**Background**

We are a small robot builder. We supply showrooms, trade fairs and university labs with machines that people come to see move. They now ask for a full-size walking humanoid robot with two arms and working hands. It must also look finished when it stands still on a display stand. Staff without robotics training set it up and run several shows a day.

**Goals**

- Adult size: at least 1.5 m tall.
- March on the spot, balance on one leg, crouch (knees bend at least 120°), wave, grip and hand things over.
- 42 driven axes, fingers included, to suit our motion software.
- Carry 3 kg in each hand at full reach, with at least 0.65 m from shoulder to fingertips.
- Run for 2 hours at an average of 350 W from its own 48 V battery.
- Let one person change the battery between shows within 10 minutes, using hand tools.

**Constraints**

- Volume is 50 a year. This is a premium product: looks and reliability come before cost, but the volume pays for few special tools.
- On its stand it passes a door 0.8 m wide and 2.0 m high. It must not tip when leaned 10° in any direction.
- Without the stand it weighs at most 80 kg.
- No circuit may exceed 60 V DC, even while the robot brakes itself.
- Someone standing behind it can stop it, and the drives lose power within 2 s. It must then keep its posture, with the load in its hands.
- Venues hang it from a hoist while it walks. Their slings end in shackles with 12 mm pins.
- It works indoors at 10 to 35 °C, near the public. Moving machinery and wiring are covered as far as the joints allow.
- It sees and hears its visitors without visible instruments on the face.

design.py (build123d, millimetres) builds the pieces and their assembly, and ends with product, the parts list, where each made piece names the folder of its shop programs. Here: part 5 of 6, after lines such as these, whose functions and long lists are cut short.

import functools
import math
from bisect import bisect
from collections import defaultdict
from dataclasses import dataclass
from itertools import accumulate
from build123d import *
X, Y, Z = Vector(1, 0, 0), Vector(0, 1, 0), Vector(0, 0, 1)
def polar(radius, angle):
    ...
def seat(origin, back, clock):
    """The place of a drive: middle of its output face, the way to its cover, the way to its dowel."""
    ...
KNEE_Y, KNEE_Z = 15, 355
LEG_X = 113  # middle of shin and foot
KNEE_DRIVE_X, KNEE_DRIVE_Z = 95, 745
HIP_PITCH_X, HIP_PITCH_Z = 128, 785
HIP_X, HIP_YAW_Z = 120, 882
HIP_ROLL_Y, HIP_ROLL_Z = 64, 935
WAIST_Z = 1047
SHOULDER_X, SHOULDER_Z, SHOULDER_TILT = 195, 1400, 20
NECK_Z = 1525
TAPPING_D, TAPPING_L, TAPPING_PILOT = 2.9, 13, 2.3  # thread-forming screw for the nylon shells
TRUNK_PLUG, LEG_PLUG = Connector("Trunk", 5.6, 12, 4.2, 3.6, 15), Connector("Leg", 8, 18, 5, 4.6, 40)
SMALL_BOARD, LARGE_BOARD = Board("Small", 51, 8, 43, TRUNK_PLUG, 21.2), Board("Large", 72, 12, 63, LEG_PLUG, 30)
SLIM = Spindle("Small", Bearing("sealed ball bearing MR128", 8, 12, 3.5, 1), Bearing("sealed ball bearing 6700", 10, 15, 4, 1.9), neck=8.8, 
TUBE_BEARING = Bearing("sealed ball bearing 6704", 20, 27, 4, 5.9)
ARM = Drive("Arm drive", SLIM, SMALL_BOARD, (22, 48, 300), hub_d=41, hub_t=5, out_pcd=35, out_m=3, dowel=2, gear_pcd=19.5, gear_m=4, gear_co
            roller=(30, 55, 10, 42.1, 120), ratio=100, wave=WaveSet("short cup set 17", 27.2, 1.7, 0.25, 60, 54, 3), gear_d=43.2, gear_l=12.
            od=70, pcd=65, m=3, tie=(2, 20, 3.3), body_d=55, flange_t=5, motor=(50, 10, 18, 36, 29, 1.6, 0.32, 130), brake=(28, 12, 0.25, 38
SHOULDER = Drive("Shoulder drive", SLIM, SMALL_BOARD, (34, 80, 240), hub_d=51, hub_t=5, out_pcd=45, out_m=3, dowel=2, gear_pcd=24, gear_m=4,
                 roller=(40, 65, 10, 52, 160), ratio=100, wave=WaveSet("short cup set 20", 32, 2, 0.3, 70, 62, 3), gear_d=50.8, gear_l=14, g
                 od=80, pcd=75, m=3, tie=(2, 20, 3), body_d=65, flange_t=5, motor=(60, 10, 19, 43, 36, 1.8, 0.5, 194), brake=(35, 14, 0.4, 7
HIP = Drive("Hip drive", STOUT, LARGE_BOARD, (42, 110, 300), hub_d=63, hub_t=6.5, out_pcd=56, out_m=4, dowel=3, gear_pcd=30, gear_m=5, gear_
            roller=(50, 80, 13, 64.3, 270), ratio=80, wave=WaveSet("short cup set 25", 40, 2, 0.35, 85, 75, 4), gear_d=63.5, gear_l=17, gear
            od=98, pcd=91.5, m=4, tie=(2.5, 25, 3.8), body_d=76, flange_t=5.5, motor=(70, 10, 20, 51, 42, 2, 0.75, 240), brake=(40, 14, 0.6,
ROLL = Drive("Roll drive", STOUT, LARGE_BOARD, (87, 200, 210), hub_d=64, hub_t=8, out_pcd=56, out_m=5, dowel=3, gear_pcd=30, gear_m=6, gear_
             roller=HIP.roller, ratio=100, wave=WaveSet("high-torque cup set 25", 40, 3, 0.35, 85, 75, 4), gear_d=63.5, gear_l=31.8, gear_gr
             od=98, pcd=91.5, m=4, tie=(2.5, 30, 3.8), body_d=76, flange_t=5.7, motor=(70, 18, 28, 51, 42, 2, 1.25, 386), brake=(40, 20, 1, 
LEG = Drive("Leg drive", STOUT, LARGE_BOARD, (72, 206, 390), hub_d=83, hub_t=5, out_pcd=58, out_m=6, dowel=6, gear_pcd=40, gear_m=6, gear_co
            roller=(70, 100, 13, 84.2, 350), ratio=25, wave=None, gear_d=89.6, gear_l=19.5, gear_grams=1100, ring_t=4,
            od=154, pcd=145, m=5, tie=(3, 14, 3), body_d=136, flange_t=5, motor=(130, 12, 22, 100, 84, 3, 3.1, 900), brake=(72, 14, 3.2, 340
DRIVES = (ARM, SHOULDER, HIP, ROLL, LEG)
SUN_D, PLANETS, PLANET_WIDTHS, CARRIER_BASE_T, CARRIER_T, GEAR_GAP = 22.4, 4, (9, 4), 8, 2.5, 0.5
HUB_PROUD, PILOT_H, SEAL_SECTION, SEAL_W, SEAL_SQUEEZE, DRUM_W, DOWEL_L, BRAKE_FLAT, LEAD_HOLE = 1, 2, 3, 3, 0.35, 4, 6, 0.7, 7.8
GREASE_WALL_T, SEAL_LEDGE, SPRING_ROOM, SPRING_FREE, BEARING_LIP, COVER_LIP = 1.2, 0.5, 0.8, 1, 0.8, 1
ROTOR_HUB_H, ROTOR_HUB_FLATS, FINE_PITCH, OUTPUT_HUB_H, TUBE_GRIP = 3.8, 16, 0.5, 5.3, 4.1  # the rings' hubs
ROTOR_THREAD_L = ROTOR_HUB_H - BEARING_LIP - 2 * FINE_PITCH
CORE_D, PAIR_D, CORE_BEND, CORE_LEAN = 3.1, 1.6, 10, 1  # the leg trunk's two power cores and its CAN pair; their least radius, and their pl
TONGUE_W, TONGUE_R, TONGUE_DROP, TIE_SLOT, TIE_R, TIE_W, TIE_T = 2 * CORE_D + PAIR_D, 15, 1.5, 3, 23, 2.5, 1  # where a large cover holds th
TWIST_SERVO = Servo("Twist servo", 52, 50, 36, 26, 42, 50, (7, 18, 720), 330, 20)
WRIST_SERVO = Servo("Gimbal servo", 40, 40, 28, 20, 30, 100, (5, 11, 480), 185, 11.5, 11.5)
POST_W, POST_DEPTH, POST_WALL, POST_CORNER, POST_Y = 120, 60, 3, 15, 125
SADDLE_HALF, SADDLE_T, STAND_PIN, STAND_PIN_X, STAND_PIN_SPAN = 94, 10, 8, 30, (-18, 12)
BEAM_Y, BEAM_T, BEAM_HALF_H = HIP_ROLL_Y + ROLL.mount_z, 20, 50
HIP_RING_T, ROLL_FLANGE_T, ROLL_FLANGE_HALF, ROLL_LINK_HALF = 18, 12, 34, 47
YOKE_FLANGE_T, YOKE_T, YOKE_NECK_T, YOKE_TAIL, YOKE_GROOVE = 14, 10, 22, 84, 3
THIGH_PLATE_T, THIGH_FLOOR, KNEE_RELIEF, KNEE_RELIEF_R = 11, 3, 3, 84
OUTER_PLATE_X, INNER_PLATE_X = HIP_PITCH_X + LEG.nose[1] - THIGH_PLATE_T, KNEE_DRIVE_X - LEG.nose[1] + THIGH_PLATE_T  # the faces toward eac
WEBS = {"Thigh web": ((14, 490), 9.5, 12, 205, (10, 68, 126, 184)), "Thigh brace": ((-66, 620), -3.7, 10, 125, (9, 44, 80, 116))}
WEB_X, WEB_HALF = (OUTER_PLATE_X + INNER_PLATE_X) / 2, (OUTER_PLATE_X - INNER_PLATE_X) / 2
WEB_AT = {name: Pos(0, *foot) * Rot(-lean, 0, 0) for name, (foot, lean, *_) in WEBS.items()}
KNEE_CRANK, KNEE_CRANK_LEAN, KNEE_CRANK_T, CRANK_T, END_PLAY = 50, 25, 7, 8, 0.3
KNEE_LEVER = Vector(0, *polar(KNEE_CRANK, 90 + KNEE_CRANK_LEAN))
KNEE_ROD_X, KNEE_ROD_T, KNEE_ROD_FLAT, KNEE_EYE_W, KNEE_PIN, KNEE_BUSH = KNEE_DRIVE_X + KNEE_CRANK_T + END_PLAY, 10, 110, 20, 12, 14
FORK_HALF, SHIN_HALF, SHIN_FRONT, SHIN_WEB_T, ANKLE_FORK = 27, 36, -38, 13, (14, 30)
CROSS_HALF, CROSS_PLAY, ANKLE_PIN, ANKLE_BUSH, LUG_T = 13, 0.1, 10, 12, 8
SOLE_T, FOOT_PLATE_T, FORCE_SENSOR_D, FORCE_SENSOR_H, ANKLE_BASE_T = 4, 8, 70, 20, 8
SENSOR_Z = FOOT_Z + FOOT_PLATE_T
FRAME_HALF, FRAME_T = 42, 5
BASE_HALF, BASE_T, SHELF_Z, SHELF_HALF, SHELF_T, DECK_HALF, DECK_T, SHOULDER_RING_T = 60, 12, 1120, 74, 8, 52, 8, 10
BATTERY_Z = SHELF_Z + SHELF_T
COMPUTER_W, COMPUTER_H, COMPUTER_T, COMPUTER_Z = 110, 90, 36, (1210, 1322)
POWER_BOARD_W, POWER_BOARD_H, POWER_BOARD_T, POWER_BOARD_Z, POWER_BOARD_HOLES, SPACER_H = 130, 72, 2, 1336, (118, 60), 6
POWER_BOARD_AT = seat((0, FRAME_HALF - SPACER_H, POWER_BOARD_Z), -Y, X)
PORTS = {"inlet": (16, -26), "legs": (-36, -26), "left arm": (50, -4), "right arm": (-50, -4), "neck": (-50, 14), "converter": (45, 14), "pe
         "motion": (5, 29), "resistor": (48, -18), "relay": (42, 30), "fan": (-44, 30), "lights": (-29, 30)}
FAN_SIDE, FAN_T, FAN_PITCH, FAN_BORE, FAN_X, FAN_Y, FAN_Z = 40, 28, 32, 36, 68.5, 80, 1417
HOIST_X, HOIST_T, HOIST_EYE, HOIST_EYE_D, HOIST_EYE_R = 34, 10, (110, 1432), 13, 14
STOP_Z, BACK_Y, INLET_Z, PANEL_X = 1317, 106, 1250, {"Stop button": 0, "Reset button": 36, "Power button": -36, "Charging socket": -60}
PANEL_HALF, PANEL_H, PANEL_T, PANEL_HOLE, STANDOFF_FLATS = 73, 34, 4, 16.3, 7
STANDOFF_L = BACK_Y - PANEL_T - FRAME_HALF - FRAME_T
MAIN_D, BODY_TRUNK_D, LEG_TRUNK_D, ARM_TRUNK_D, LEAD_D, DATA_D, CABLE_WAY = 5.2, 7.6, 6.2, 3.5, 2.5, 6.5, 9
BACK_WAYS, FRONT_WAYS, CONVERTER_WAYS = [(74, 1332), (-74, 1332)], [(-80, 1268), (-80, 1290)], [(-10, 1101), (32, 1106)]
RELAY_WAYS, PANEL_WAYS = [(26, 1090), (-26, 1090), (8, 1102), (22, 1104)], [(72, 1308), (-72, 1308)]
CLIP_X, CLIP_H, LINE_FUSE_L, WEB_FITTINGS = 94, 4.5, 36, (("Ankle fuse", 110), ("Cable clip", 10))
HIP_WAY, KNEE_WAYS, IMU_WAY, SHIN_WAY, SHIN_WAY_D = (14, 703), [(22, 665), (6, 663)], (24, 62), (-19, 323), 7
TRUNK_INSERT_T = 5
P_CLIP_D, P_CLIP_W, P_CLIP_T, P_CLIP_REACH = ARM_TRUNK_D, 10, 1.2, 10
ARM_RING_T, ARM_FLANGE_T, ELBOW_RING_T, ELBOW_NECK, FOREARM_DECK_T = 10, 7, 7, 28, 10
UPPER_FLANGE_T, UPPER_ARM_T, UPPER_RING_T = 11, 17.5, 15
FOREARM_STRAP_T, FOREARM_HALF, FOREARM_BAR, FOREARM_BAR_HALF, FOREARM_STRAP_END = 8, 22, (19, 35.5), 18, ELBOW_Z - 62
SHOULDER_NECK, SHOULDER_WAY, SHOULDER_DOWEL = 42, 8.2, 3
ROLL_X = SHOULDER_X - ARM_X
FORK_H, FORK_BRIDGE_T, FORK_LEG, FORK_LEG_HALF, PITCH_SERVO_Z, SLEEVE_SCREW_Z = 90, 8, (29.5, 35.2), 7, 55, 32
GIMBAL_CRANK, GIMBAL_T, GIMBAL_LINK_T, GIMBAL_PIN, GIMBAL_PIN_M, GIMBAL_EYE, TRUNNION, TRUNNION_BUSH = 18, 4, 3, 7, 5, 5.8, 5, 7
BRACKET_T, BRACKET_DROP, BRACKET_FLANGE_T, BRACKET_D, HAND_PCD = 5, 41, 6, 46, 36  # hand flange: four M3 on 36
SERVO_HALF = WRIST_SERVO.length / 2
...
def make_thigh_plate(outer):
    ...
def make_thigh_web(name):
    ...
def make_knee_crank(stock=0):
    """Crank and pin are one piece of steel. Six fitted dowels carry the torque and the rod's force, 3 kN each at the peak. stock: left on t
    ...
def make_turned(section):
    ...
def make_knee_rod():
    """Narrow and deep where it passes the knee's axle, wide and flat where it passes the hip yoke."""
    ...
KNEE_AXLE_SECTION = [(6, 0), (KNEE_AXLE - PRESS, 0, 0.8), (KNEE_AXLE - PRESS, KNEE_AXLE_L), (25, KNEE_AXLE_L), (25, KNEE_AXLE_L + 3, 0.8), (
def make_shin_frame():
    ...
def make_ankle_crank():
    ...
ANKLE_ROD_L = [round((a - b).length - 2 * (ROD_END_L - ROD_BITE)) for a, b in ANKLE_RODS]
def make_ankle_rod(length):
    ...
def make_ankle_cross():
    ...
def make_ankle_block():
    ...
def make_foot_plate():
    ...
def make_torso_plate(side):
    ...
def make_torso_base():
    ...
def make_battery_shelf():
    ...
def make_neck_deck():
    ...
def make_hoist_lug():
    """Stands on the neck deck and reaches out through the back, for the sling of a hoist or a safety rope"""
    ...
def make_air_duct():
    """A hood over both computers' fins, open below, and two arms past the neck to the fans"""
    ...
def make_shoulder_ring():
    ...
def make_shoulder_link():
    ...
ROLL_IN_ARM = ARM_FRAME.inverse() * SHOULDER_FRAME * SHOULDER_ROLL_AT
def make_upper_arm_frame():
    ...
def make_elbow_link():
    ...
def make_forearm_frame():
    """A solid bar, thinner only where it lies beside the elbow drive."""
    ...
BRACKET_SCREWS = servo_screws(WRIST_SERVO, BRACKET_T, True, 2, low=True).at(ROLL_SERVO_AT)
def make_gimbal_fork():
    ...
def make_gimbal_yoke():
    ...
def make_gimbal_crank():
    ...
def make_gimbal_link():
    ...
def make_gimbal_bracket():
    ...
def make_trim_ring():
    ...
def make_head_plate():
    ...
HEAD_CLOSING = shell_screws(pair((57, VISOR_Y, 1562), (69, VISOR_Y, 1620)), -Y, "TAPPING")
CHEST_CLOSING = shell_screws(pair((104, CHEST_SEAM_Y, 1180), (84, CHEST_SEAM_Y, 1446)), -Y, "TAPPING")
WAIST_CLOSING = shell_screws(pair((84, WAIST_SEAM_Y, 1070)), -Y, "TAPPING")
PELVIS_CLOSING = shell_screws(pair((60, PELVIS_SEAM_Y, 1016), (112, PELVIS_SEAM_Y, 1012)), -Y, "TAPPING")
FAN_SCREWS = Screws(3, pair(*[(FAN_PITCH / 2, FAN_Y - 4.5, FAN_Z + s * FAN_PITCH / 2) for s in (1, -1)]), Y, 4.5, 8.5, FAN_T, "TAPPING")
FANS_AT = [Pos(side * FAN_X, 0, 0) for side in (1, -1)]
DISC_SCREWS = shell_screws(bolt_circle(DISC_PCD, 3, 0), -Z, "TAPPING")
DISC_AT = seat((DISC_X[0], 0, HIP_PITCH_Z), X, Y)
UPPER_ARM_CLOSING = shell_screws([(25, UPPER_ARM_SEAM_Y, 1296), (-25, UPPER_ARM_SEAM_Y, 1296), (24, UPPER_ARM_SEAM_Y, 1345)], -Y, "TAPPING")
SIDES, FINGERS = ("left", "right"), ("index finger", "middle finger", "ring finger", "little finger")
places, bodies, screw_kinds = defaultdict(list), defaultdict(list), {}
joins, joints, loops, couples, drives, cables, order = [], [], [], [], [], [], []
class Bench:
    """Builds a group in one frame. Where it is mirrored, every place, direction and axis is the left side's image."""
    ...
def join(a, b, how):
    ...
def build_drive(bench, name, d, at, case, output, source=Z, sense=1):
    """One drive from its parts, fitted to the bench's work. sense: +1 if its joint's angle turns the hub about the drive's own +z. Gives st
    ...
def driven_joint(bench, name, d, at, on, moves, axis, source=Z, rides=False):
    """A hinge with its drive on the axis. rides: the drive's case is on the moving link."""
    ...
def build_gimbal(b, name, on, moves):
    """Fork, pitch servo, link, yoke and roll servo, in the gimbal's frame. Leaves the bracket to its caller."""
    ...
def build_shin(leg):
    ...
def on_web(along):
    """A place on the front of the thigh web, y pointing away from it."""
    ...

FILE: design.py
def build_leg(side):
    b = Bench("leg", side)
    hip = b.within(HIP_FRAME)
    driven_joint(hip, "hip roll", ROLL, HIP_ROLL_AT, "pelvis", "roll link", -Y)
    link = hip.put("Roll link", "roll link", -Y, even="x")
    join(hip.put("Trunk insert", "roll link", [Y * -9.6, Z * 60], HIP_ROLL_AT * Pos(0, 0, -PILOT_H - SHELL_GAP)), link, "press")
    hip.screw(output_screws(ROLL, ROLL_FLANGE_T).at(HIP_ROLL_AT), "roll link")
    driven_joint(hip, "hip yaw", HIP, HIP_YAW_AT, "roll link", "hip yoke", Z, -Z)
    hip.screw(mount_screws(HIP, HIP_RING_T).at(HIP_YAW_AT), "roll link")
    hip.put("Hip cover", "roll link", Z, even="x")
    for screws in HIP_COVER_SCREWS:
        hip.screw(screws, "roll link")
    yoke = b.put("Hip yoke", "hip yoke", -Z, even="handed")
    join(hip.put("Trunk insert", "hip yoke", [Z * -15, Y * -60], HIP_YAW_AT * Pos(0, 0, TRUNK_INSERT_T - YOKE_FLANGE_T)), yoke, "press")
    hip.screw(output_screws(HIP, YOKE_FLANGE_T).at(HIP_YAW_AT), "hip yoke")

    g = b.group("outer thigh")
    g.grommets("Long grommet", g.put("Outer thigh plate", "thigh", even="handed"), "thigh", [(OUTER_PLATE_X, *HIP_WAY)], X)
    driven_joint(g, "hip pitch", LEG, HIP_PITCH_AT, "hip yoke", "thigh", X, X, rides=True)
    g.screw(mount_screws(LEG, THIGH_PLATE_T).at(HIP_PITCH_AT), "thigh")
    webs, dowels = [], {True: [], False: []}
    for name, at in WEB_AT.items():
        w = g.group(name.lower())
        webs.append(w.put(name, "thigh", -X, at * Pos(WEB_X, 0, 0), "x"))
        for outer, way in ((True, X), (False, -X)):
            dowels[outer] += w.dowels(LEG, webs[-1], "thigh", web_dowels(name, outer), way)
        g.fit(w, -X)
        g.screw(web_screws(name, True), "thigh")
    for piece, along in WEB_FITTINGS:
        join(g.put(piece, "thigh", -Y, on_web(along), "x"), webs[0], "glue")
    b.fit(g, X)
    b.screw(output_screws(LEG, YOKE_T, low=True).at(HIP_PITCH_AT), "hip yoke")

    knee = Vector(LEG_X, KNEE_Y, KNEE_Z)
    low, high = Vector(KNEE_ROD_X, KNEE_Y, KNEE_Z) + KNEE_LEVER, Vector(KNEE_ROD_X, 0, KNEE_DRIVE_Z) + KNEE_LEVER
    g = b.group("inner thigh")
    plate = g.put("Inner thigh plate", "thigh", even="handed")
    g.grommets("Long grommet", plate, "thigh", [(INNER_PLATE_X, *way) for way in KNEE_WAYS], -X)
    motor, hub = build_drive(g, "knee crank", LEG, KNEE_DRIVE_AT, "thigh", "knee crank", -X, -1)
    g.screw(mount_screws(LEG, THIGH_PLATE_T).at(KNEE_DRIVE_AT), "thigh")
    g.dowels(LEG, hub, "knee crank", [spot(KNEE_DRIVE_AT, p) for p in LEG.dowels[1:]], X)
    g.put("Knee crank", "knee crank", X, KNEE_DRIVE_AT)
    g.screw(output_screws(LEG, CRANK_T, low=True).at(KNEE_DRIVE_AT), "knee crank")
    r = g.group("knee rod")
    rod = r.put("Knee rod", "knee rod", at=seat(low, X, high - low))
    for piece, eye in (("Long knee bush", low), ("Short knee bush", high)):
        join(r.put(piece, "knee rod", X, seat(eye, X, Z)), rod, "press")
    g.fit(r, X)
    g.put("Crank cap", "knee crank", X, seat(high + X * (KNEE_ROD_T + END_PLAY), X, Z))
    g.screw(CRANK_CAP_SCREW.at(KNEE_DRIVE_AT), "knee crank")
    b.fit(g, -X)
    for dowel in dowels[False]:
        join(dowel, plate, "press")

    frame = build_shin(b)
    for way in (X, -X):
        b.put("Knee shim", "thigh", Y, seat(knee + way * FORK_HALF, way, Z))
    axle_end = Vector(INNER_PLATE_X - THIGH_PLATE_T, KNEE_Y, KNEE_Z)
    b.put("Knee axle", "thigh", X, seat(axle_end, X, Z))
    for name in WEBS:
        b.screw(web_screws(name, False), "thigh")
    b.put("Axle washer", "thigh", -X, seat(axle_end, -X, Z))
    b.screw(AXLE_SCREW, "thigh")
    b.put("Knee pin", "shin", X, seat(KNEE_PIN_END, X, Z))
    b.put("Pin washer", "shin", -X, seat(KNEE_PIN_END, -X, Z))
    b.screw(KNEE_PIN_SCREW, "shin")
    b.hinge("knee", "thigh", "shin", knee, X, RANGES["knee"], motor, LEG.rating, brake=True)
    b.hinge("knee crank", "thigh", "knee crank", KNEE_DRIVE_AT.position, X)
    b.hinge("knee rod", "shin", "knee rod", low + X * KNEE_EYE_W / 2, X)
    loops.append({"between": [b.body("knee rod"), b.body("knee crank")], "at": b.point(high + X * KNEE_ROD_T / 2), "axis": b.way(X)})

    for piece, way, screws in (("Thigh panel", -X, THIGH_PANEL_SCREWS), ("Knee cheek", -X, KNEE_CHEEK_SCREWS)):
        b.put(piece, "thigh", way, even="handed")
        b.screw(screws, "thigh")
    g = b.group("thigh cover")
    shell = g.put("Thigh shell", "thigh", at=THIGH_TILT.inverse(), even="handed")
    for piece, way in (("Thigh crown", Z), ("Thigh saddle", -X)):
        join(shell, g.put(piece, "thigh", way, even="handed"), "glue")
    b.fit(g, X)
    b.screw(THIGH_SHELL_SCREWS, "thigh")
    b.put("Hip disc", "thigh", X, DISC_AT)
    b.screw(DISC_SCREWS.at(DISC_AT), "thigh")
    return b


def build_hand(arm):
    b, thumb = arm.group("hand"), Vector(THUMB_X, THUMB_Y, THUMB_Z)
    parts = [b.copy("Palm", "hand", even="handed"), b.copy("Thumb base", "thumb base", Pos(thumb)), b.copy("Thumb", "thumb", Pos(thumb))]
    b.hinge("thumb swing", "hand", "thumb base", thumb + Z * 20, Z, RANGES["thumb swing"], parts[:2], (0.7, 1, 130))
    b.hinge("thumb bend", "thumb base", "thumb", thumb, Y, RANGES["thumb bend"], parts[1:3], (0.7, 1, 130))
    for name, y in zip(FINGERS, FINGERS_Y):
        knuckle = Pos(KNUCKLE_X, y, KNUCKLE_Z)
        parts += [b.copy("Finger link", name, knuckle), b.copy("Finger tip", name, knuckle)]
        b.hinge(name, "hand", name, knuckle.position, Y, RANGES["finger"], [parts[0], parts[-2]], (0.7, 1, 260))
    b.step(parts, Z)
    wrist = b.within(WRIST_FRAME).unmirrored()
    join(wrist.put("Gimbal bracket", "hand"), wrist.put("Trim ring", "hand", -Y, seat((0, 0.8 - SERVO_HALF - BRACKET_T, 0), -Y, X)), "glue")
    wrist.screw(HAND_SCREWS, "hand")
    arm.fit(b, -Y)
    arm.screw(BRACKET_SCREWS.at(WRIST_FRAME), "hand")


def build_arm(side):
    b = Bench("arm", side)
    top, arm = b.within(SHOULDER_FRAME), b.group("lower arm", ARM_FRAME)
    ring = top.put("Shoulder ring", "torso")
    for way in (Y, -Y):
        for dowel in top.step([top.copy(f"Dowel {SHOULDER_DOWEL}", "torso", seat(p + way * (FRAME_HALF - DOWEL_L / 2), way, X)) for p in SHOULDER_DOWELS], way):
            join(dowel, ring, "press")
    driven_joint(top, "shoulder pitch", SHOULDER, SHOULDER_PITCH_AT, "torso", "shoulder", X, X)
    top.screw(mount_screws(SHOULDER, SHOULDER_RING_T).at(SHOULDER_PITCH_AT), "torso")
    top.put("Shoulder cone", "torso", X, SHOULDER_PITCH_AT)
    top.screw(cone_screws().at(SHOULDER_PITCH_AT), "torso")
    top.put("Shoulder link", "shoulder", X, even="z")
    top.screw(output_screws(SHOULDER, ARM_FLANGE_T).at(SHOULDER_PITCH_AT), "shoulder")
    driven_joint(top, "shoulder roll", SHOULDER, SHOULDER_ROLL_AT, "shoulder", "upper arm", -Y, -Y)
    top.screw(mount_screws(SHOULDER, ARM_RING_T).at(SHOULDER_ROLL_AT), "shoulder")

    arm.put("Upper arm frame", "upper arm", even="handed")
    driven_joint(arm, "arm yaw", ARM, ARM_YAW_AT, "upper arm", "elbow link", Z, -Z)
    arm.screw(mount_screws(ARM, UPPER_RING_T).at(ARM_YAW_CASE), "upper arm")
    arm.put("Elbow link", "elbow link", -Z)
    arm.screw(output_screws(ARM, ELBOW_NECK).at(ARM_YAW_AT), "elbow link")
    arm.put("P-clip", "elbow link", -Z, ELBOW_CLIP_AT)
    arm.screw(P_CLIP_SCREW.at(ELBOW_CLIP_AT), "elbow link")
    driven_joint(arm, "elbow", ARM, ELBOW_AT, "elbow link", "forearm", X, X)
    arm.screw(mount_screws(ARM, ELBOW_RING_T).at(ELBOW_AT), "elbow link")
    forearm = arm.group("forearm")
    build_gimbal(forearm.within(WRIST_FRAME).unmirrored(), "wrist", "forearm", "hand")
    forearm.put("Forearm frame", "forearm")
    forearm.screw(servo_screws(TWIST_SERVO, FOREARM_DECK_T, False).at(WRIST_FRAME * TWIST_AT), "forearm")
    forearm.put("P-clip", "forearm", -X, FOREARM_CLIP_AT)
    forearm.screw(P_CLIP_SCREW.at(FOREARM_CLIP_AT), "forearm")
    arm.fit(forearm, X)
    arm.screw(output_screws(ARM, FOREARM_STRAP_T).at(ELBOW_AT), "forearm")
    arm.put("Forearm shell", "forearm", [Z * -300], even="x")
    arm.screw(FOREARM_SCREWS, "forearm")
    arm.put("Cuff", "wrist fork", -Z)
    for screws in SLEEVE_SCREWS:
        arm.screw(screws.at(WRIST_FRAME), "wrist fork")
    build_hand(arm)
    b.fit(arm, -Y)
    arm = b.within(ARM_FRAME)
    arm.screw(output_screws(SHOULDER, UPPER_FLANGE_T).at(ROLL_IN_ARM), "upper arm")
    for piece, way, screws in (("Upper arm back", Y, UPPER_ARM_SCREWS), ("Upper arm front", -Y, UPPER_ARM_CLOSING)):
        arm.put(piece, "upper arm", way, even="handed")
        arm.screw(screws, "upper arm")
    return b


def build_neck():
    b = Bench("neck")
    gimbal = b.within(NECK_FRAME)
    build_gimbal(gimbal, "neck", "torso", "head")
    g = b.group("head frame")
    g.put("Head plate", "head")
    for piece, screws in (("Depth camera", CAMERA_SCREWS), ("Voice unit", SPEAKER_SCREWS)):
        g.put(piece, "head")
        g.screw(screws, "head")
    g.put("Gimbal bracket", "head", -Z, NECK_FRAME)
    g.screw(HAND_SCREWS.at(NECK_FRAME), "head")
    b.fit(g, -Y)
    gimbal.screw(BRACKET_SCREWS, "head")
    gimbal.put("Neck sleeve", "neck fork", Z)
    for screws in SLEEVE_SCREWS:
        gimbal.screw(screws, "neck fork")
    g = b.group("neck base")
    g.put("Neck deck", "torso")
    for half in (g, g.other_half()):
        half.put("Hoist lug", "torso", Z, Pos(HOIST_X, 0, 0), "x")
        half.screw(HOIST_SCREWS, "torso")
    g.put("Collar", "torso")
    g.screw(COLLAR_SCREWS, "torso")
    b.fit(g, -Z)
    gimbal.screw(servo_screws(TWIST_SERVO, DECK_T, False).at(TWIST_AT), "torso")
    b.put("Head back", "head", Y)
    b.screw(HEAD_SCREWS, "head")
    g = b.group("face")
    join(g.put("Jaw", "head"), g.put("Visor", "head", -Y), "glue")
    b.fit(g, -Y)
    b.screw(HEAD_CLOSING, "head")
    return b


def fit_light(b, name, shell):
    guide = b.put(name, "torso", -Y)
    join(guide, shell, "glue")
    join(b.put("LED strip", "torso", Y, Pos(0, LIGHTS[name][3] + LIGHT_DEPTH, LIGHTS[name][0])), guide, "glue")


def build_robot():
    b = Bench("robot")
    sides = [Bench("", side, steps=b.steps) for side in SIDES]
    beam = b.put("Pelvis beam", "pelvis")
    for pin in b.step([b.copy("Stand pin", "pelvis", Pos(p)) for p in STAND_PINS], -Z):
        join(pin, beam, "press")
    b.put("Bus splitter", "pelvis", -Y)
    b.screw(SPLITTER_SCREWS, "pelvis")
    g = b.group("waist")
    g.put("Waist bracket", "pelvis")
    driven_joint(g, "waist", HIP, WAIST_AT, "pelvis", "torso", Z)
    g.screw(mount_screws(HIP, HIP_RING_T).at(WAIST_AT), "pelvis")
    g.put("Inertial unit", "pelvis")
    g.screw(IMU_SCREWS, "pelvis")
    b.fit(g)
    b.screw(WAIST_BRACKET_SCREWS, "pelvis")
    for side in sides:
        side.fit(build_leg(side.side), -Y)
        side.screw(mount_screws(ROLL, BEAM_T).at(HIP_FRAME * HIP_ROLL_AT), "pelvis")

    b.put("Torso base", "torso")
    b.screw(output_screws(HIP, BASE_T).at(WAIST_AT), "torso")
    for at in (Pos(CONTACTOR_X, 0, 0), Pos(-CONTACTOR_X, 0, 0)):
        b.put("Contactor", "torso", Z, at)
        b.screw(CONTACTOR_SCREWS.at(at), "torso")
    g = b.group("back plate")
    g.grommets("Short grommet", g.put("Back plate", "torso"), "torso", [(x, FRAME_HALF, z) for x, z in BACK_WAYS + RELAY_WAYS + PANEL_WAYS], Y)
    for unit, screws in ((["Safety relay"], RELAY_SCREWS), (["Brake resistor", "Resistor thermostat"], RESISTOR_SCREWS)):
        g.step([g.copy(piece, "torso") for piece in unit], Y)
        g.screw(screws, "torso")
    g.step([g.copy("Panel standoff", "torso", seat(p - Y * STANDOFF_L, Y, X)) for p in PANEL_SCREWS.mouths], Y)
    panel = g.group("control panel")
    panel.put("Control panel", "torso")
    for piece, x in PANEL_X.items():
        panel.put(piece, "torso", Y, seat((x, BACK_Y, STOP_Z), Y, X))
        panel.put("Panel nut", "torso", -Y, seat((x, BACK_Y - PANEL_T, STOP_Z), -Y, X))
    g.fit(panel, Y)
    g.screw(PANEL_SCREWS, "torso")
    b.fit(g, Y)
    b.screw(plate_screws("base", 1), "torso")
    b.step([b.copy("Board spacer", "torso", seat(p, -Y, X)) for p in POWER_BOARD_SCREWS.mouths], -Y)
    board = b.put("Power board", "torso", -Y, POWER_BOARD_AT)
    for port in ("left arm", "right arm", "neck"):
        b.connector(TRUNK_PLUG, board, "torso", POWER_BOARD_AT * Pos(*PORTS[port], POWER_BOARD_T))
    b.screw(POWER_BOARD_SCREWS, "torso")
    b.put("Battery shelf", "torso", -Y)
    b.screw(plate_screws("shelf", 1), "torso")
    b.put("Battery dock", "torso")
    b.screw(DOCK_SCREWS, "torso")
    for side in sides:
        side.fit(build_arm(side.side), [Y * -4, X * TRAVEL])
        side.screw(plate_screws("shoulder", 1), "torso")
    b.fit(build_neck())
    b.screw(plate_screws("deck", 1), "torso")
    g = b.group("front plate")
    g.grommets("Short grommet", g.put("Front plate", "torso"), "torso", [(x, -FRAME_HALF, z) for x, z in FRONT_WAYS + CONVERTER_WAYS], -Y)
    g.put("Main fuse", "torso", Y)
    g.screw(FUSE_SCREWS, "torso")
    b.fit(g, -Y)
    for bench, member in ((b, "base"), (b, "shelf"), (b, "deck"), *[(side, "shoulder") for side in sides]):
        bench.screw(plate_screws(member, -1), "torso")
    for piece, z in zip(("Motion computer", "Perception computer"), COMPUTER_Z):
        b.put(piece, "torso", -Y, Pos(0, 0, z))
        b.screw(COMPUTER_SCREWS.at(Pos(0, 0, z)), "torso")
    b.put("Converter", "torso", -Y)
    b.screw(CONVERTER_SCREWS, "torso")
    b.put("Air duct", "torso", -Y)
    b.screw(DUCT_SCREWS, "torso")

    for piece, way, screws in (("Pelvis back", Y, PELVIS_SCREWS), ("Pelvis shield", -Y, PELVIS_CLOSING)):
        b.put(piece, "pelvis", way)
        b.screw(screws, "pelvis")
    b.put("Waist back", "torso", Y)
    b.screw(WAIST_SCREWS, "torso")
    g = b.group("waist cover")
    fit_light(g, "Waist light", g.put("Waist front", "torso"))
    b.fit(g, -Y)
    b.screw(WAIST_CLOSING, "torso")
    g = b.group("back cover")
    back = g.put("Chest back", "torso")
    for half in (g, g.other_half()):
        join(half.put("Flank panel", "torso", X, Pos(0, FLANK_Y, 0)), back, "glue")
    for at in FANS_AT:
        g.put("Fan", "torso", -Y, at)
        g.screw(FAN_SCREWS.at(at), "torso")
    b.fit(g, Y)
    b.screw(CHEST_SCREWS, "torso")
    g = b.group("chest cover")
    front = g.put("Chest front", "torso")
    fit_light(g, "Collar light", front)
    fit_light(g, "Chest light", front)
    join(g.put("Chest sensor", "torso", -Y), front, "glue")
    b.fit(g, -Y)
    b.screw(CHEST_CLOSING, "torso")
    b.put("Battery", "torso", Y)
    b.screw(BATTERY_SCREWS, "torso")
    b.put("Battery door", "torso", Y)
    b.screw(DOOR_SCREWS, "torso")

    stand = Bench("stand")
    plate, post = stand.put("Stand plate", "pelvis"), stand.put("Stand post", "pelvis", Z, Pos(0, POST_Y, 0))
    join(plate, post, "weld")
    join(stand.put("Stand saddle", "pelvis"), post, "weld")
    b.fit(stand, [Z * (STAND_PIN_SPAN[0] - 2), Y * 600])
    b.screw(STAND_SCREWS, "pelvis")
    order.extend(b.steps)


def cable(d, *stops, finish="black rubber"):
    cables.append({"d": d, "finish": finish, "through": list(stops)})


def backward(stops):
    return [[body, point, [-c for c in way]] for body, point, way in reversed(stops)]


def plug(b, d, body, side, way, leaves=False):
    """A cable's end on a drive's outer plug (side -1) or on the plug that faces its tube (+1)."""
    middle = Vector(side * d.board.socket_r, 0, d.board_top + d.board.plug.socket_h + d.board.plug.plug_h / 2)
    return b.stop(body, middle + Vector(way).normalized() * d.board.plug.w / (2 if leaves else -2), way)


def down_the_tube(b, d, case, output):
    """From the top of a small drive's plug in an arch over its cover, and through its tube to the face of its hub."""
    r, top = d.board.socket_r / 2, d.board_top + d.board.plug.socket_h + d.board.plug.plug_h
    return [b.stop(case, (2 * r, 0, top), Z), b.stop(case, (r, 0, top + r), -X), b.stop(case, (0, 0, top), -Z), b.stop(output, (0, 0, 0), -Z)]


def abreast(b, way, *stops):
    """Stops of the leg trunk at which its cores lie side by side along that way."""
    return [(stop, Vector(b.way(Vector(way).normalized()))) for stop in stops]


def leg_cores(*stops):
    """Through the hip the trunk has no sleeve: its cores lie flat beside each other, so that each bends and twists by itself."""
    for d, aside in ((CORE_D, (CORE_D + PAIR_D) / 2), (PAIR_D, 0), (CORE_D, -(CORE_D + PAIR_D) / 2)):
        cable(d, *[[body, [round(c, 4) for c in Vector(point) + flat * aside], way] for (body, point, way), flat in stops])


def over_the_cover(b, d, case):
    """From a large drive's plug through its tie, over the cover's lip and into the tube, where the cores lean on the far side."""
    low, crest = d.length - TONGUE_DROP + CORE_D / 2, d.length + CORE_D / 2 + 0.1
    flat = [(d.board.socket_r - d.board.plug.w / 2, low), (TIE_R - TIE_W / 2, low), (TONGUE_R - 1.5, crest), (CORE_BEND - CORE_LEAN, crest)]
    return [*[b.stop(case, (x, 0, z), -X) for x, z in flat], b.stop(case, (-CORE_LEAN, 0, crest - CORE_BEND), -Z)]


def port(b, name, leaves=True, aside=0):
    return b.within(POWER_BOARD_AT).stop("torso", Vector(*PORTS[name], POWER_BOARD_T + TRUNK_PLUG.socket_h + TRUNK_PLUG.plug_h) + X * aside, Z if leaves else -Z)


def lay_motor_leads(b, d, case):
    """From the winding with its thermistor, and from the brake's coil, through the housing's back to the board; cores side by side, given at their thickness."""
    runs = [(2, d.motor[3] / 2 + 1.3, d.board.leads), (1.2, min(d.brake[0] / 2, d.board.leads.length - 1), d.board.brake_leads)]
    for thickness, radius, pad in runs:
        pad = Vector(pad.X, -pad.Y) if b.mirrored else pad  # both sides have the same drive
        out, low, reach = pad.normalized(), Z * (d.wall_z - 1.1 * thickness), pad.length - radius
        way = out * math.copysign(1, reach)
        start = [b.stop(case, out * radius + low, way), b.stop(case, pad - way * 7.5 + low, way)] if abs(reach) > 8 else [b.stop(case, out * radius + low, out * reach + Z * 4)]
        cable(thickness, *start, b.stop(case, pad + Z * (d.back_z + d.board.film), Z))


def lay_gimbal(b, name, on):
    fork, yoke = f"{name} fork", f"{name} yoke"
    cable(LEAD_D, b.stop(on, (2, 0, FORK_H + TWIST_SERVO.length - 5), -Z), b.stop(fork, (2, 0, FORK_H - 2), -Z), b.stop(fork, (2, -10, 79), -Y), b.stop(fork, (2, -27, 68), -Z), b.stop(fork, (2, -20, 57), Y))
    cable(LEAD_D, b.stop(fork, (15, 0, PITCH_SERVO_Z - 20), -Z), b.stop(fork, (6, 0, 28), -X), b.stop(yoke, (-8, 0, 27), -X), b.stop(yoke, (-15, 0, 13.3), -Z))


def lay_leg(side):
    b = Bench("", side)
    hip, shin = b.within(HIP_FRAME), b.within(SHIN_FRAME)
    roll, yaw, pitch, knee, upper, lower = hip.within(HIP_ROLL_AT), hip.within(HIP_YAW_AT), b.within(HIP_PITCH_AT * CASE_TURN["hip pitch"]), b.within(KNEE_DRIVE_AT), *map(shin.within, ANKLE_CASES)
    (_, fuse), (_, clip) = WEB_FITTINGS
    along_web = lambda along: b.within(on_web(along)).stop("thigh", (0, CLIP_H, 0), -Z)
    thigh, on_shin, (way_in, way_out) = functools.partial(b.stop, "thigh"), functools.partial(shin.stop, "shin"), KNEE_WAYS
    rise_y, fall_x, plug_z = HIP_ROLL_Y - ROLL_FLANGE_T - 5.5, HIP_PITCH_X - CORE_BEND, HIP_YAW_Z + HIP.board_top + LEG_PLUG.socket_h + LEG_PLUG.plug_h / 2
    cable(LEG_TRUNK_D, b.stop("pelvis", (36, BEAM_Y, HIP_ROLL_Z), Y), b.stop("pelvis", (36, BEAM_Y + 16, HIP_ROLL_Z), Y), b.stop("pelvis", (64, 168, HIP_ROLL_Z), X), plug(roll, ROLL, "pelvis", -1, X))
    leg_cores(*abreast(roll, Y, *over_the_cover(roll, ROLL, "pelvis")), *abreast(roll, X + Y, roll.stop("pelvis", Z * ROLL.ring_z, -Z)),
              *abreast(hip, X, roll.stop("roll link", (0, 0, 0), -Z), hip.stop("roll link", (0, rise_y + CORE_BEND, HIP_ROLL_Z), -Y), hip.stop("roll link", (0, rise_y, HIP_ROLL_Z + CORE_BEND), Z),
                       hip.stop("roll link", (0, rise_y, plug_z - 12.5), Z), plug(yaw, HIP, "roll link", -1, X)))
    leg_cores(*abreast(yaw, Y, *over_the_cover(yaw, HIP, "roll link")), *abreast(yaw, X + Y, yaw.stop("roll link", Z * HIP.motor_z, -Z)),
              *abreast(yaw, X, yaw.stop("hip yoke", (0, 0, 0), -Z), yaw.stop("hip yoke", Z * -YOKE_FLANGE_T, -Z), b.stop("hip yoke", (fall_x, 0, HIP_PITCH_Z + LEG.hub_d / 2), -Z),
                       b.stop("hip yoke", (fall_x, 0, HIP_PITCH_Z + CORE_BEND), -Z), pitch.stop("hip yoke", (0, 0, 0), Z), *backward(over_the_cover(pitch, LEG, "thigh"))))
    cable(LEG_TRUNK_D, plug(pitch, LEG, "thigh", -1, -X, True), thigh((200, 9, 720), (-1.9, 1, -4)), thigh((178, *HIP_WAY), -X), thigh((OUTER_PLATE_X, *HIP_WAY), -X),
          thigh((INNER_PLATE_X, *way_in), -X), thigh((50, *way_in), -X), thigh((25, 20, 683), (-2, -0.4, 4)), plug(knee, LEG, "thigh", -1, (8, 0, 1)))
    round_cover = [knee.stop("thigh", (*polar(46, angle), LEG.board_top), (*polar(1, angle - 90), 0)) for angle in (-70, -115)]
    cable(ARM_TRUNK_D, knee.stop("thigh", (LARGE_BOARD.socket_r + LEG_PLUG.w / 2, 0, LEG.length - 1), (1, -1, 0)), *round_cover, thigh((25, 0, 680), (1, 1, -3)), thigh((50, *way_out), X),
          thigh((INNER_PLATE_X - 2, *way_out), X), thigh((CLIP_X, 16, 654), (0, 3, -2)), along_web(fuse + LINE_FUSE_L / 2))
    cable(ARM_TRUNK_D, along_web(fuse - LINE_FUSE_L / 2), along_web(clip), thigh((CLIP_X, 18, 415), (0, 1, -3)), on_shin((-19, 49, KNEE_Z), -Z),
          on_shin((SHIN_WAY[0], KNEE_Y, SHIN_WAY[1]), -Y), on_shin((SHIN_WAY[0], SHIN_FRONT + 7, SHIN_WAY[1] + 1), -Y), plug(upper, ARM, "shin", 1, -X))
    cable(ARM_TRUNK_D, plug(upper, ARM, "shin", -1, -X, True), plug(lower, ARM, "shin", 1, -X))
    cable(ARM_TRUNK_D, plug(lower, ARM, "shin", -1, (-4, 0, -1), True), on_shin((-12, -30, 150), (1, 2, -5)), on_shin((-4, -26, 126), (1, 0, -4)),
          shin.stop("foot", (0, -23, 66), -Z), shin.stop("foot", (0, -19, SENSOR_Z + FORCE_SENSOR_H - 2), -Z))

def lay_arm(side):
    b = Bench("", side)
    top, arm = b.within(SHOULDER_FRAME), b.within(ARM_FRAME)
    pitch, roll, yaw, elbow, wrist = top.within(SHOULDER_PITCH_AT), top.within(SHOULDER_ROLL_AT), arm.within(ARM_YAW_CASE), arm.within(ELBOW_AT), arm.within(WRIST_FRAME).unmirrored()
    cable(ARM_TRUNK_D, port(b, "left arm"), b.stop("torso", (70, 2, 1333), (4, -1, 1)), plug(pitch, SHOULDER, "torso", -1, -Z))
    cable(ARM_TRUNK_D, *down_the_tube(pitch, SHOULDER, "torso", "shoulder"), top.stop("shoulder", (-40, 11, 0), Y), top.stop("shoulder", (-38.5, 21, 0), (1, 2, 0)), plug(roll, SHOULDER, "shoulder", -1, X))
    cable(ARM_TRUNK_D, plug(roll, SHOULDER, "shoulder", 1, (-1, 0, 1), True), top.stop("shoulder", (4, 43, 0), -X), arm.stop("upper arm", (ROLL_X - 10, 44, SHOULDER_Z - 17), (1, 0, -4)),
          arm.stop("upper arm", (-12, 32, 1335), (1, -1, -3)), arm.stop("upper arm", (-12, 8, 1298), (0, -1, -2)), plug(yaw, ARM, "upper arm", -1, (-1, 0, -1.2)))
    cable(ARM_TRUNK_D, *down_the_tube(yaw, ARM, "upper arm", "elbow link"), arm.stop("elbow link", (-15, 0, 1196.5), -X), plug(elbow, ARM, "elbow link", -1, X), finish="#1f5fc4 plastic")
    clipped = lambda body, at, sense: [arm.within(at).stop(body, (0, end * sense * P_CLIP_W / 2, P_CLIP_D / 2 + P_CLIP_T), Y * sense) for end in (-1, 1)]
    # Between its two clips the trunk lies in a free loop inside the forearm, which pays out as the elbow bends.
    loop = [arm.stop("forearm", point, way) for point, way in (((13, 8, 1106), (0, 6, -1)), ((-6, 27, 1101), (-6, 0, -1)), ((-26, 3, 1097), -Y), ((-6, -19, 1096), X))]
    cable(ARM_TRUNK_D, plug(elbow, ARM, "elbow link", 1, X, True), *clipped("elbow link", ELBOW_CLIP_AT, 1), *loop, *clipped("forearm", FOREARM_CLIP_AT, 1),
          arm.stop("forearm", (5, -3, FOREARM_DECK_Z + TWIST_SERVO.pilot_h), -Z), finish="#1f5fc4 plastic")
    lay_gimbal(wrist, "wrist", "forearm")
    cable(LEAD_D, wrist.stop("wrist yoke", (0, SERVO_HALF - 5, -2), Y), wrist.stop("wrist yoke", (0, 22, -2), Y), wrist.stop("wrist yoke", (0, 31, -13), -Z), wrist.stop("hand", (0, 12, -26), -Y), wrist.stop("hand", (0, 0, -BRACKET_DROP), -Z))


def lay_cables():
    b = Bench("")
    neck, at, low = b.within(NECK_FRAME), functools.partial(b.stop, "torso"), functools.partial(b.stop, "pelvis")
    passing = lambda way, face, sense: at((way[0], face * (FRAME_HALF + FRAME_T / 2), way[1]), Y * sense)
    strip = lambda name, side, sense: at((14 * side, LIGHTS[name][3] + LIGHT_DEPTH + 1.5, LIGHTS[name][0]), X * sense)
    deck, back, fuse = WAIST_Z + BASE_T, -PLATE_FACE, FUSE_SCREWS.seats[0].Z
    for side in SIDES:
        lay_leg(side)
        lay_arm(side)
    # 48 V
    cable(MAIN_D, at((2, -25, BATTERY_Z), -Z), at((2, -25, fuse + 11), -Z), finish="red rubber")
    cable(MAIN_D, at((-10, -20, fuse), Y), at((-28, -2, fuse), -X), finish="red rubber")
    cable(MAIN_D, at((-28, 14, deck + 12), X), at((28, 14, deck + 12), X), finish="red rubber")
    cable(MAIN_D, at((58, 12, deck + 30), X), at((84, 12, 1115), Z), at((84, 12, 1250), Z), at((82, 2, 1290), (-1, -1, 4)), at((44, 0, 1308), -X), port(b, "inlet", False, 3.6), finish="red rubber")
    cable(MAIN_D, at((16, -25, BATTERY_Z), -Z), at((36, -16, 1110), (3, 1, 0)), at((65, -10, 1110), X), at((84, -10, 1129), Z), at((84, -10, 1280), Z), at((58, -10, 1306), -X),
          at((38, -10, 1308), -X), port(b, "inlet", False, -3.6))  # the return
    (left, z), (right, _), (relay_x, relay_z) = *PANEL_WAYS, RELAY_WAYS[3]
    to_relay = [((left, PLATE_FACE, z), -Y), ((left, FRAME_HALF, z), -Y), ((90, 28, 1280), -Z), ((90, 30, 1134), -Z), ((68, 30, 1114), -X), ((40, 30, 1112), -X), ((relay_x, PLATE_FACE, relay_z), Y)]
    to_dock = [((right, PLATE_FACE, z), -Y), ((right, FRAME_HALF, z), -Y), ((-96, 22, 1270), -Z), ((-96, -25, 1140), -Z), ((-68, -25, 1112), X), ((-26, -25, 1112), X), ((-12, -25, BATTERY_Z), Z)]
    for piece, way, aside in (("Stop button", to_relay, -1), ("Reset button", to_relay, 1), ("Power button", to_dock, 1), ("Charging socket", to_dock, -1)):
        start = at((8, BACK_Y - 27, STOP_Z - 2), X) if piece == "Stop button" else at((PANEL_X[piece], BACK_Y - 16, STOP_Z), -Y)
        beside = lambda v: (X + Y + Z - v * v.dot(X + Y + Z)) * 0.9 * aside
        cable(LEAD_D, start, *[at(Vector(p) + beside(v), v) for p, v in way])
    cable(LEAD_D, at(THERMOSTAT, Y), at(THERMOSTAT + Vector(0, 10, -10), -Z), at((0, BACK_Y - 26, STOP_Z + 8), (0, -1, -1)))
    cable(BODY_TRUNK_D, port(b, "legs"), at((-60, 0, 1309), -X), at((-84, 0, 1284), -Z), at((-88, 0, 1134), -Z), at((-62, 0, 1108), X), at((-27, 0, 1108), X), at((0, 0, 1080), -Z),
          low((0, 0, 968), -Z), low((0, 36, HIP_ROLL_Z), Y), low((0, BEAM_Y - 20, HIP_ROLL_Z), Y))
    cable(ARM_TRUNK_D, low((18, BEAM_Y - 20, HIP_ROLL_Z + 8), -Y), plug(b.within(WAIST_AT), HIP, "pelvis", -1, X))
    cable(LEAD_D, low((34, BEAM_Y - 20, HIP_ROLL_Z + 8), -Y), low((*IMU_WAY, 978), Z), low((*IMU_WAY, 990), Z), low((14, 66, 999), -X))
    cable(ARM_TRUNK_D, at((CONVERTER_WAYS[0][0], -28, fuse + 11), Z), at((CONVERTER_WAYS[0][0], back, CONVERTER_WAYS[0][1]), -Y), finish="red rubber")
    cable(ARM_TRUNK_D, port(b, "neck"), at((-28, 2, 1354), X), at((-6.5, 0, DECK_Z), Z), at((-6.5, 0, DECK_Z + DECK_T - TWIST_SERVO.pilot_h), Z))
    lay_gimbal(neck, "neck", "torso")
    # 12 V and data
    cable(ARM_TRUNK_D, at((CONVERTER_WAYS[1][0], back, CONVERTER_WAYS[1][1]), Y), at((50, -28, 1109), X), at((66, -26, 1109), X), at((84, -26, 1128), Z), at((84, -26, 1290), Z), at((52, -14, 1342), (-1, 2, 1)), port(b, "converter", False))
    relay = lambda way, sense: at((way[0], PLATE_FACE, way[1]), Y * sense)
    cable(LEAD_D, port(b, "relay"), at((52, 12, 1356), (2, 0, -2)), at((84, 26, 1296), -Z), at((84, 28, 1126), -Z), at((66, 28, 1108), -X), at((24, 28, 1104), -X), relay(RELAY_WAYS[2], 1))
    for side, way in zip((1, -1), RELAY_WAYS):  # coil and mirror contact
        cable(LEAD_D, relay(way, -1), at((side * 34, 21, way[1]), -Y))
    cable(ARM_TRUNK_D, port(b, "resistor"), at((61, 13, 1324), (2, 0, 1)), at((74, 27, 1332), Y), passing(BACK_WAYS[0], 1, 1), at((58, 61, 1340), (-3, 0, 1)), at((33, 61, RESISTOR_SCREWS.seats[0].Z), -X))
    fan = lambda x, sense: at((x, FAN_Y - 5, FAN_Z - FAN_SIDE / 2), Z * sense)
    cable(LEAD_D, port(b, "fan"), at((-56, 13, 1360), (-2, 0, -1)), at((-69, 26, 1338), (-1, 2, -1)), passing(BACK_WAYS[1], 1, 1), at((-74, FAN_Y - 5, 1362), Z), fan(-74, 1))
    cable(LEAD_D, fan(-60, -1), at((-45, FAN_Y - 5, 1384), X), at((45, FAN_Y - 5, 1384), X), fan(60, 1))
    cable(ARM_TRUNK_D, port(b, "perception"), at((PORTS["perception"][0], back, 1345), -Y))
    cable(DATA_D, port(b, "motion"), at((-12, -12, 1348), (-2, -1, -1)), at((-48, -18, 1326), (-3, 0, -2)), at((-84, -20, 1290), -Z), passing(FRONT_WAYS[0], -1, -1), at((-80, -62, 1247), -Z), at((-COMPUTER_W / 2, -57, 1222), X))
    cable(ARM_TRUNK_D, at((30, -60, COMPUTER_Z[1] - COMPUTER_H / 2), -Z), at((30, -60, COMPUTER_Z[0] + COMPUTER_H / 2), -Z))
    cable(LEAD_D, port(b, "lights"), at((-56, -24, 1340), (-1, -0.5, -1.5)), at((-79, -31, 1303), (-1, -1, -4)), passing(FRONT_WAYS[1], -1, -1), at((-56, -98, 1290), (1, -1, 0)), strip("Chest light", -1, 1))
    cable(LEAD_D, strip("Chest light", 1, 1), at((34, -104, 1315), Z), at((34, -94, 1420), Z), strip("Collar light", 1, -1))
    cable(LEAD_D, at((0, -112, 1290), Y), at((0, -100, 1275), -Z), at((0, -87, 1234), -Z), at((0, -94, CHEST_SLOT_Z), -Y))
    cable(LEAD_D, at((30, -94, CHEST_SLOT_Z), Y), at((32, -87, 1213), -Z), at((32, -87, 1165), -Z), strip("Waist light", 1, -1))
    camera, voice = ((0, HEAD_PLATE_Y[0] + 25, HEAD_PLATE_Z + 20), -Y), ((0, SPEAKER_SCREWS.seats[0].Y - 21, HEAD_PLATE_Z + 16), Y)
    for socket, (u, v), x, (end, way) in ((2, (-2, 0), -1.4, camera), (-14, (0, 2), 1.4, voice)):  # a USB cable for each
        cable(LEAD_D, at((socket, back, 1355), Y), neck.stop("torso", (u, v, NECK_Z - DECK_Z - 4), -Z), neck.stop("neck fork", (u, v, FORK_H - 2), -Z), neck.stop("neck fork", (x, 11, 79), Y),
              neck.stop("neck fork", (x, 25, 58), -Z), neck.stop("neck yoke", (x, 30, 0), -Z), neck.stop("head", (x, 12, -26), -Y), b.stop("head", (-x, 0, HEAD_PLATE_Z), Z),
              b.stop("head", (-x, 0, HEAD_PLATE_Z + HEAD_PLATE_T), Z), b.stop("head", Vector(end) - X * x, way))


# ======== What each piece is ========
STRONG, LIGHT, BRONZE, STEEL = "aluminium 7075-T6", "aluminium 6061-T6", "phosphor bronze", "alloy steel 42CrMo4"  # the steel as sold, at 30 HRC
STAINLESS = "stainless steel 304"
SILVER, SLATE, BLACK, BLACK_ANODISED = "#b9b6b2 paint", "#262b35 paint", "#16171b plastic", "#1b1c20 anodised"
HAND = "five-finger servo hand with six self-locking linear actuators, 48 V 1 A"
RESISTOR = "aluminium-housed resistor 4.7 ohm, 1 kJ a pulse, with a thermostat that opens at 90 C"
ROD_END = "female rod end M6 with misalignment spacers, bore 5, 30 deg"
# shoulder's diameter and length, thread and its length, head's diameter and height; shoulders are ordered to length
SHOULDER_SCREWS = {"Ankle screw": (ANKLE_PIN, 9.5, 8, 8.5, 16, 3),
                   "Trunnion screw": (TRUNNION, 4.3, 4, 6, 8.5, 1.5), "Link screw": (GIMBAL_PIN, 3.4, GIMBAL_PIN_M, 3.5, 9, 1.4)}


def made(material, finish):
    return {"material": material, "finish": finish}


def bought(name, material, finish, grams, threads=None):
    return {"bought": name, "material": material, "finish": finish, "grams": round(grams, 1), **({"threads": threads} if threads else {})}


def tapped(screws, depth):
    return [thread(screws.m, p, p + screws.way * depth) for p in screws.mouths]


def bearing_pieces(name, b):
    return {f"{name} {ring} ring": bought(f"{b.name}, {b.bore} x {b.d} x {b.w}", "bearing steel", "ground steel", share * b.grams) if b.grams else {"bought": b.name} for ring, share in (("inner", 0.3), ("outer", 0.7))}


def drive_pieces(d):
    s, b = d.spindle, d.board
    reducer = f"strain wave reducer, {d.wave.name}, {d.ratio} to 1" if d.wave else f"two-stage planetary reducer set {d.od}, {d.ratio} to 1"
    brake = f"spring-applied brake {d.brake[2]} N m, {d.brake[0]} x {d.brake[1]}, opened at 48 V and held open at 2 W"
    motor = f"frameless torque motor {d.motor[0]} x {d.motor[1]}, bore {d.motor[4]}, {d.motor[6]} N m, 48 V"
    roller = "crossed roller bearing {} x {} x {}".format(*d.roller)
    fine = lambda z, male: {"threads": [{"male": male, "d": s.thread, "pitch": FINE_PITCH, "from": [0, 0, z + ROTOR_HUB_H], "to": [0, 0, z + ROTOR_HUB_H - ROTOR_THREAD_L]}]}
    own = {"bearing housing": made(LIGHT, BLACK_ANODISED), "motor housing": made(LIGHT, BLACK_ANODISED), "hub": made(STRONG, "aluminium"),
           "rotor shaft": made(STRONG, "aluminium") | fine(d.bearing_end, True), "cable tube": made(STAINLESS, "stainless steel"),
           "reducer ring": bought(reducer, "alloy steel", "grey steel", (0.44 if d.wave else 0.5) * d.gear_grams),
           "reducer output": bought(reducer, "alloy steel", "bright steel", (0.09 if d.wave else 0.495) * d.gear_grams, None if d.wave else tapped(gear_screws(d), CARRIER_BASE_T)),
           "reducer input": bought(reducer, "bearing steel", "bright steel", (0.47 if d.wave else 0.005) * d.gear_grams),
           "stator": bought(motor, "laminated silicon steel and copper", "copper", 0.82 * d.motor[7]),
           "rotor": bought(motor, "steel ring with neodymium magnets", "nickel", 0.18 * d.motor[7]),
           "roller bearing inner ring": bought(roller, "bearing steel", "ground steel", 0.42 * d.roller[4]),
           "roller bearing outer ring": bought(roller, "bearing steel", "ground steel", 0.58 * d.roller[4]),
           "seal": bought(f"thin-section lip seal {d.hub_d} x {d.hub_d + 2 * SEAL_SECTION} x {SEAL_W}", "rubber NBR", "black rubber", d.hub_d / 20),
           "brake": bought(brake, "steel", "zinc steel", 0.88 * d.brake[3], tapped(brake_screws(d), 5)), "brake disc": bought(brake, "steel", "grey steel", 0.12 * d.brake[3])}
    if d.wave:
        own |= {"clamp ring": made(STEEL, "bright steel"), "spline carrier": made(STRONG, BLACK_ANODISED)}
    shared = bearing_pieces(f"{s.name} rotor bearing", s.rear) | bearing_pieces(f"{s.name} front bearing", s.front) | bearing_pieces("Tube bearing", TUBE_BEARING)
    shared |= {f"{s.name} rotor encoder hub": made(STEEL, "blackened steel") | fine(0, False), f"{s.name} output encoder hub": made(STRONG, "aluminium")}
    for name, grams in (("socket", 0.4), ("plug", 1.2)):
        shared[f"{b.plug.name} {name}"] = bought(f"keyed and latched connector pair, 2 power and 2 CAN contacts, 80 V {b.plug.amps} A", "pa6 and gilt brass", "#e0a21b plastic", grams * b.plug.amps / TRUNK_PLUG.amps)
    shared |= {f"Grease wall {d.grease_wall_d}": made(LIGHT, "aluminium"),
               f"{s.name} shaft seal": bought(f"thin-section lip seal {s.land} x {s.land + 2 * SEAL_SECTION} x {SEAL_W}", "rubber FKM", "black rubber", s.land / 20),
               f"{s.name} preload spring": bought(f"slotted disc spring for a ball bearing of {s.front.d}, {s.front.d // 10 * 10} N at {SPRING_ROOM} high", "spring steel", "blackened steel", 0.1 if s is SLIM else 0.3) | {"flexible": True}}
    shared |= {f"{b.name} insulator": made("PC", "clear"), f"{b.name} driver board": made("FR4", "#1d4fa0 plastic"), f"{b.name} drive cover": made(LIGHT, BLACK_ANODISED)}
    return {f"{d.name} {name}": entry for name, entry in own.items()} | shared


def standard_pieces():
    pieces = {name: entry for d in DRIVES for name, entry in drive_pieces(d).items()}
    for s in (TWIST_SERVO, WRIST_SERVO):
        name = f"hollow servo actuator {s.d} x {s.length}, {s.ratio} to 1, {s.rating[0]} N m, 48 V, with encoders and driver"
        pieces[f"{s.name} case"] = bought(name, "aluminium", BLACK_ANODISED, 0.85 * s.grams, tapped(servo_screws(s, 1, False), 6))
        pieces[f"{s.name} output"] = bought(name, "steel", "bright steel", 0.15 * s.grams, tapped(servo_screws(s, 1, True), 6))
    for name, (d, length, m, bite, head_d, head_h) in SHOULDER_SCREWS.items():
        grams = 0.0058 * (d * d * length + m * m * bite + head_d * head_d * head_h)
        pieces[name] = bought(f"low-head shoulder screw {d} x {length}, M{m}, with thread-locking patch", "alloy steel, hardened and ground", "blackened steel", grams, [thread(m, (0, 0, 0), (0, 0, -bite), True)])
    for name, s in screw_kinds.items():  # class 12.9, set with a sealing thread locker, which also shuts the hubs' holes against grease
        size = f"{s.kind} {TAPPING_D}x{TAPPING_L}" if s.kind == "TAPPING" else f"{s.kind} M{s.m}x{s.length}"
        pieces[name] = bought(f"low-head cap screw {size}", "steel", "blackened steel", s.m ** 2 * (s.length + s.m) / 150, [thread(s.m, (0, 0, 0), (0, 0, -s.length), True)]) if s.kind == "DIN7984" else {"bought": size, "finish": "blackened steel"}
    return pieces


def copies(name, piece):
    return [place * piece for place in places[name]]


def pose(left={}, right={}, **middle):
    return {**{f"{side} {name}": angle for side, angles in zip(SIDES, (left, right)) for name, angle in angles.items()}, **{name.replace("_", " "): angle for name, angle in middle.items()}}


def show():
    lift = {"hip pitch": -55, "knee": 90, "ankle pitch": -30, "hip roll": 6, "hip yaw": 8, "ankle roll": 6, "shoulder pitch": 20, "shoulder roll": 14, "elbow": -20}
    rest = dict.fromkeys(lift, 0)
    swing = rest | {"shoulder pitch": -35, "shoulder roll": 10, "elbow": -50}
    reach = rest | {"shoulder pitch": -40, "shoulder roll": 6, "elbow": -60, "thumb swing": 40, "thumb bend": 45, **dict.fromkeys(FINGERS, -20)}
    grip = {"elbow": -80, "wrist pitch": 25, "wrist roll": 12, "thumb bend": 20, **dict.fromkeys(FINGERS, 30)}
    down = dict.fromkeys([*reach, *grip, "arm yaw", "wrist twist"], 0)
    wave = down | {"shoulder roll": 80, "arm yaw": 85, "elbow": -95, "wrist twist": -80, **dict.fromkeys(FINGERS, -20)}
    return [{"move": pose({"shoulder roll": 12}, {"shoulder roll": 12}), "seconds": 0.3}, {"move": pose(lift, swing), "seconds": 0.7}, {"move": pose(swing, lift), "seconds": 0.9},
            {"move": pose(reach, reach, neck_pitch=-12), "seconds": 0.9}, {"move": pose(grip, grip), "seconds": 0.5},
            {"move": pose(waist=45, neck_twist=-25, neck_pitch=0), "seconds": 0.8}, {"move": pose(down | {"shoulder roll": 15}, wave, waist=0, neck_twist=15, neck_roll=6), "seconds": 1.1},
            {"move": pose(right={"elbow": -55}), "seconds": 0.4}, {"move": pose(down, down, neck_twist=0, neck_roll=0), "seconds": 1}]


if __name__ == "__main__":
    build_robot()
    assembly = Compound(children=[
        *copies("Stand plate", make_stand_plate()),  # Stand plate
        *copies("Stand post", make_stand_post()),  # Stand post
        *copies("Stand saddle", make_stand_saddle()),  # Stand saddle
        *copies("Pelvis beam", make_pelvis_beam()),  # Pelvis beam
        *copies("Waist bracket", make_waist_bracket()),  # Waist bracket
        *copies("Roll link", make_roll_link()),  # Roll link
        *copies("Thigh web", make_thigh_web("Thigh web")),  # Thigh web
        *copies("Thigh brace", make_thigh_web("Thigh brace")),  # Thigh brace
        *copies("Hoist lug", make_hoist_lug()),  # Hoist lug
        *copies("Air duct", make_air_duct()),  # Air duct
        *copies("Knee crank", make_knee_crank()),  # Knee crank
        *copies("Knee rod", make_knee_rod()),  # Knee rod
        *copies("Ankle crank", make_ankle_crank()),  # Ankle crank
        *copies("Ankle block", make_ankle_block()),  # Ankle block
        *copies("Foot plate", make_foot_plate()),  # Foot plate
        *copies("Shoulder link", make_shoulder_link()),  # Shoulder link
        *copies("Elbow link", make_elbow_link()),  # Elbow link
        *copies("Forearm frame", make_forearm_frame()),  # Forearm frame
        *copies("Gimbal fork", make_gimbal_fork()),  # Gimbal fork
        *copies("Gimbal yoke", make_gimbal_yoke()),  # Gimbal yoke
        *copies("Gimbal crank", make_gimbal_crank()),  # Gimbal crank
        *copies("Gimbal bracket", make_gimbal_bracket()),  # Gimbal bracket
        *copies("Hip yoke left", make_hip_yoke()),  # Hip yoke left
        *copies("Hip yoke right", other_hand(make_hip_yoke())),  # Hip yoke right
        *copies("Shin frame left", make_shin_frame()),  # Shin frame left
        *copies("Shin frame right", other_hand(make_shin_frame())),  # Shin frame right
        *copies("Upper arm frame left", make_upper_arm_frame()),  # Upper arm frame left
        *copies("Upper arm frame right", other_hand(make_upper_arm_frame())),  # Upper arm frame right
        *copies("Outer thigh plate left", make_thigh_plate(True)),  # Outer thigh plate left
        *copies("Outer thigh plate right", other_hand(make_thigh_plate(True))),  # Outer thigh plate right
        *copies("Inner thigh plate left", make_thigh_plate(False)),  # Inner thigh plate left
        *copies("Inner thigh plate right", other_hand(make_thigh_plate(False))),  # Inner thigh plate right
        *copies("Torso base", make_torso_base()),  # Torso base
        *copies("Battery shelf", make_battery_shelf()),  # Battery shelf
        *copies("Neck deck", make_neck_deck()),  # Neck deck
        *copies("Shoulder ring", make_shoulder_ring()),  # Shoulder ring
        *copies("Head plate", make_head_plate()),  # Head plate
        *copies("Trim ring", make_trim_ring()),  # Trim ring
        *copies("Front plate", make_torso_plate(-1)),  # Front plate
        *copies("Back plate", make_torso_plate(1)),  # Back plate
        *copies("Knee axle", make_turned(KNEE_AXLE_SECTION)),  # Knee axle
        *copies("Ankle cross", make_ankle_cross()),  # Ankle cross
        *copies("Gimbal link", make_gimbal_link()),  # Gimbal link
        *copies("Long ankle rod", make_ankle_rod(ANKLE_ROD_L[0])),  # Long ankle rod
        *copies("Short ankle rod", make_ankle_rod(ANKLE_ROD_L[1])),  # Short ankle rod
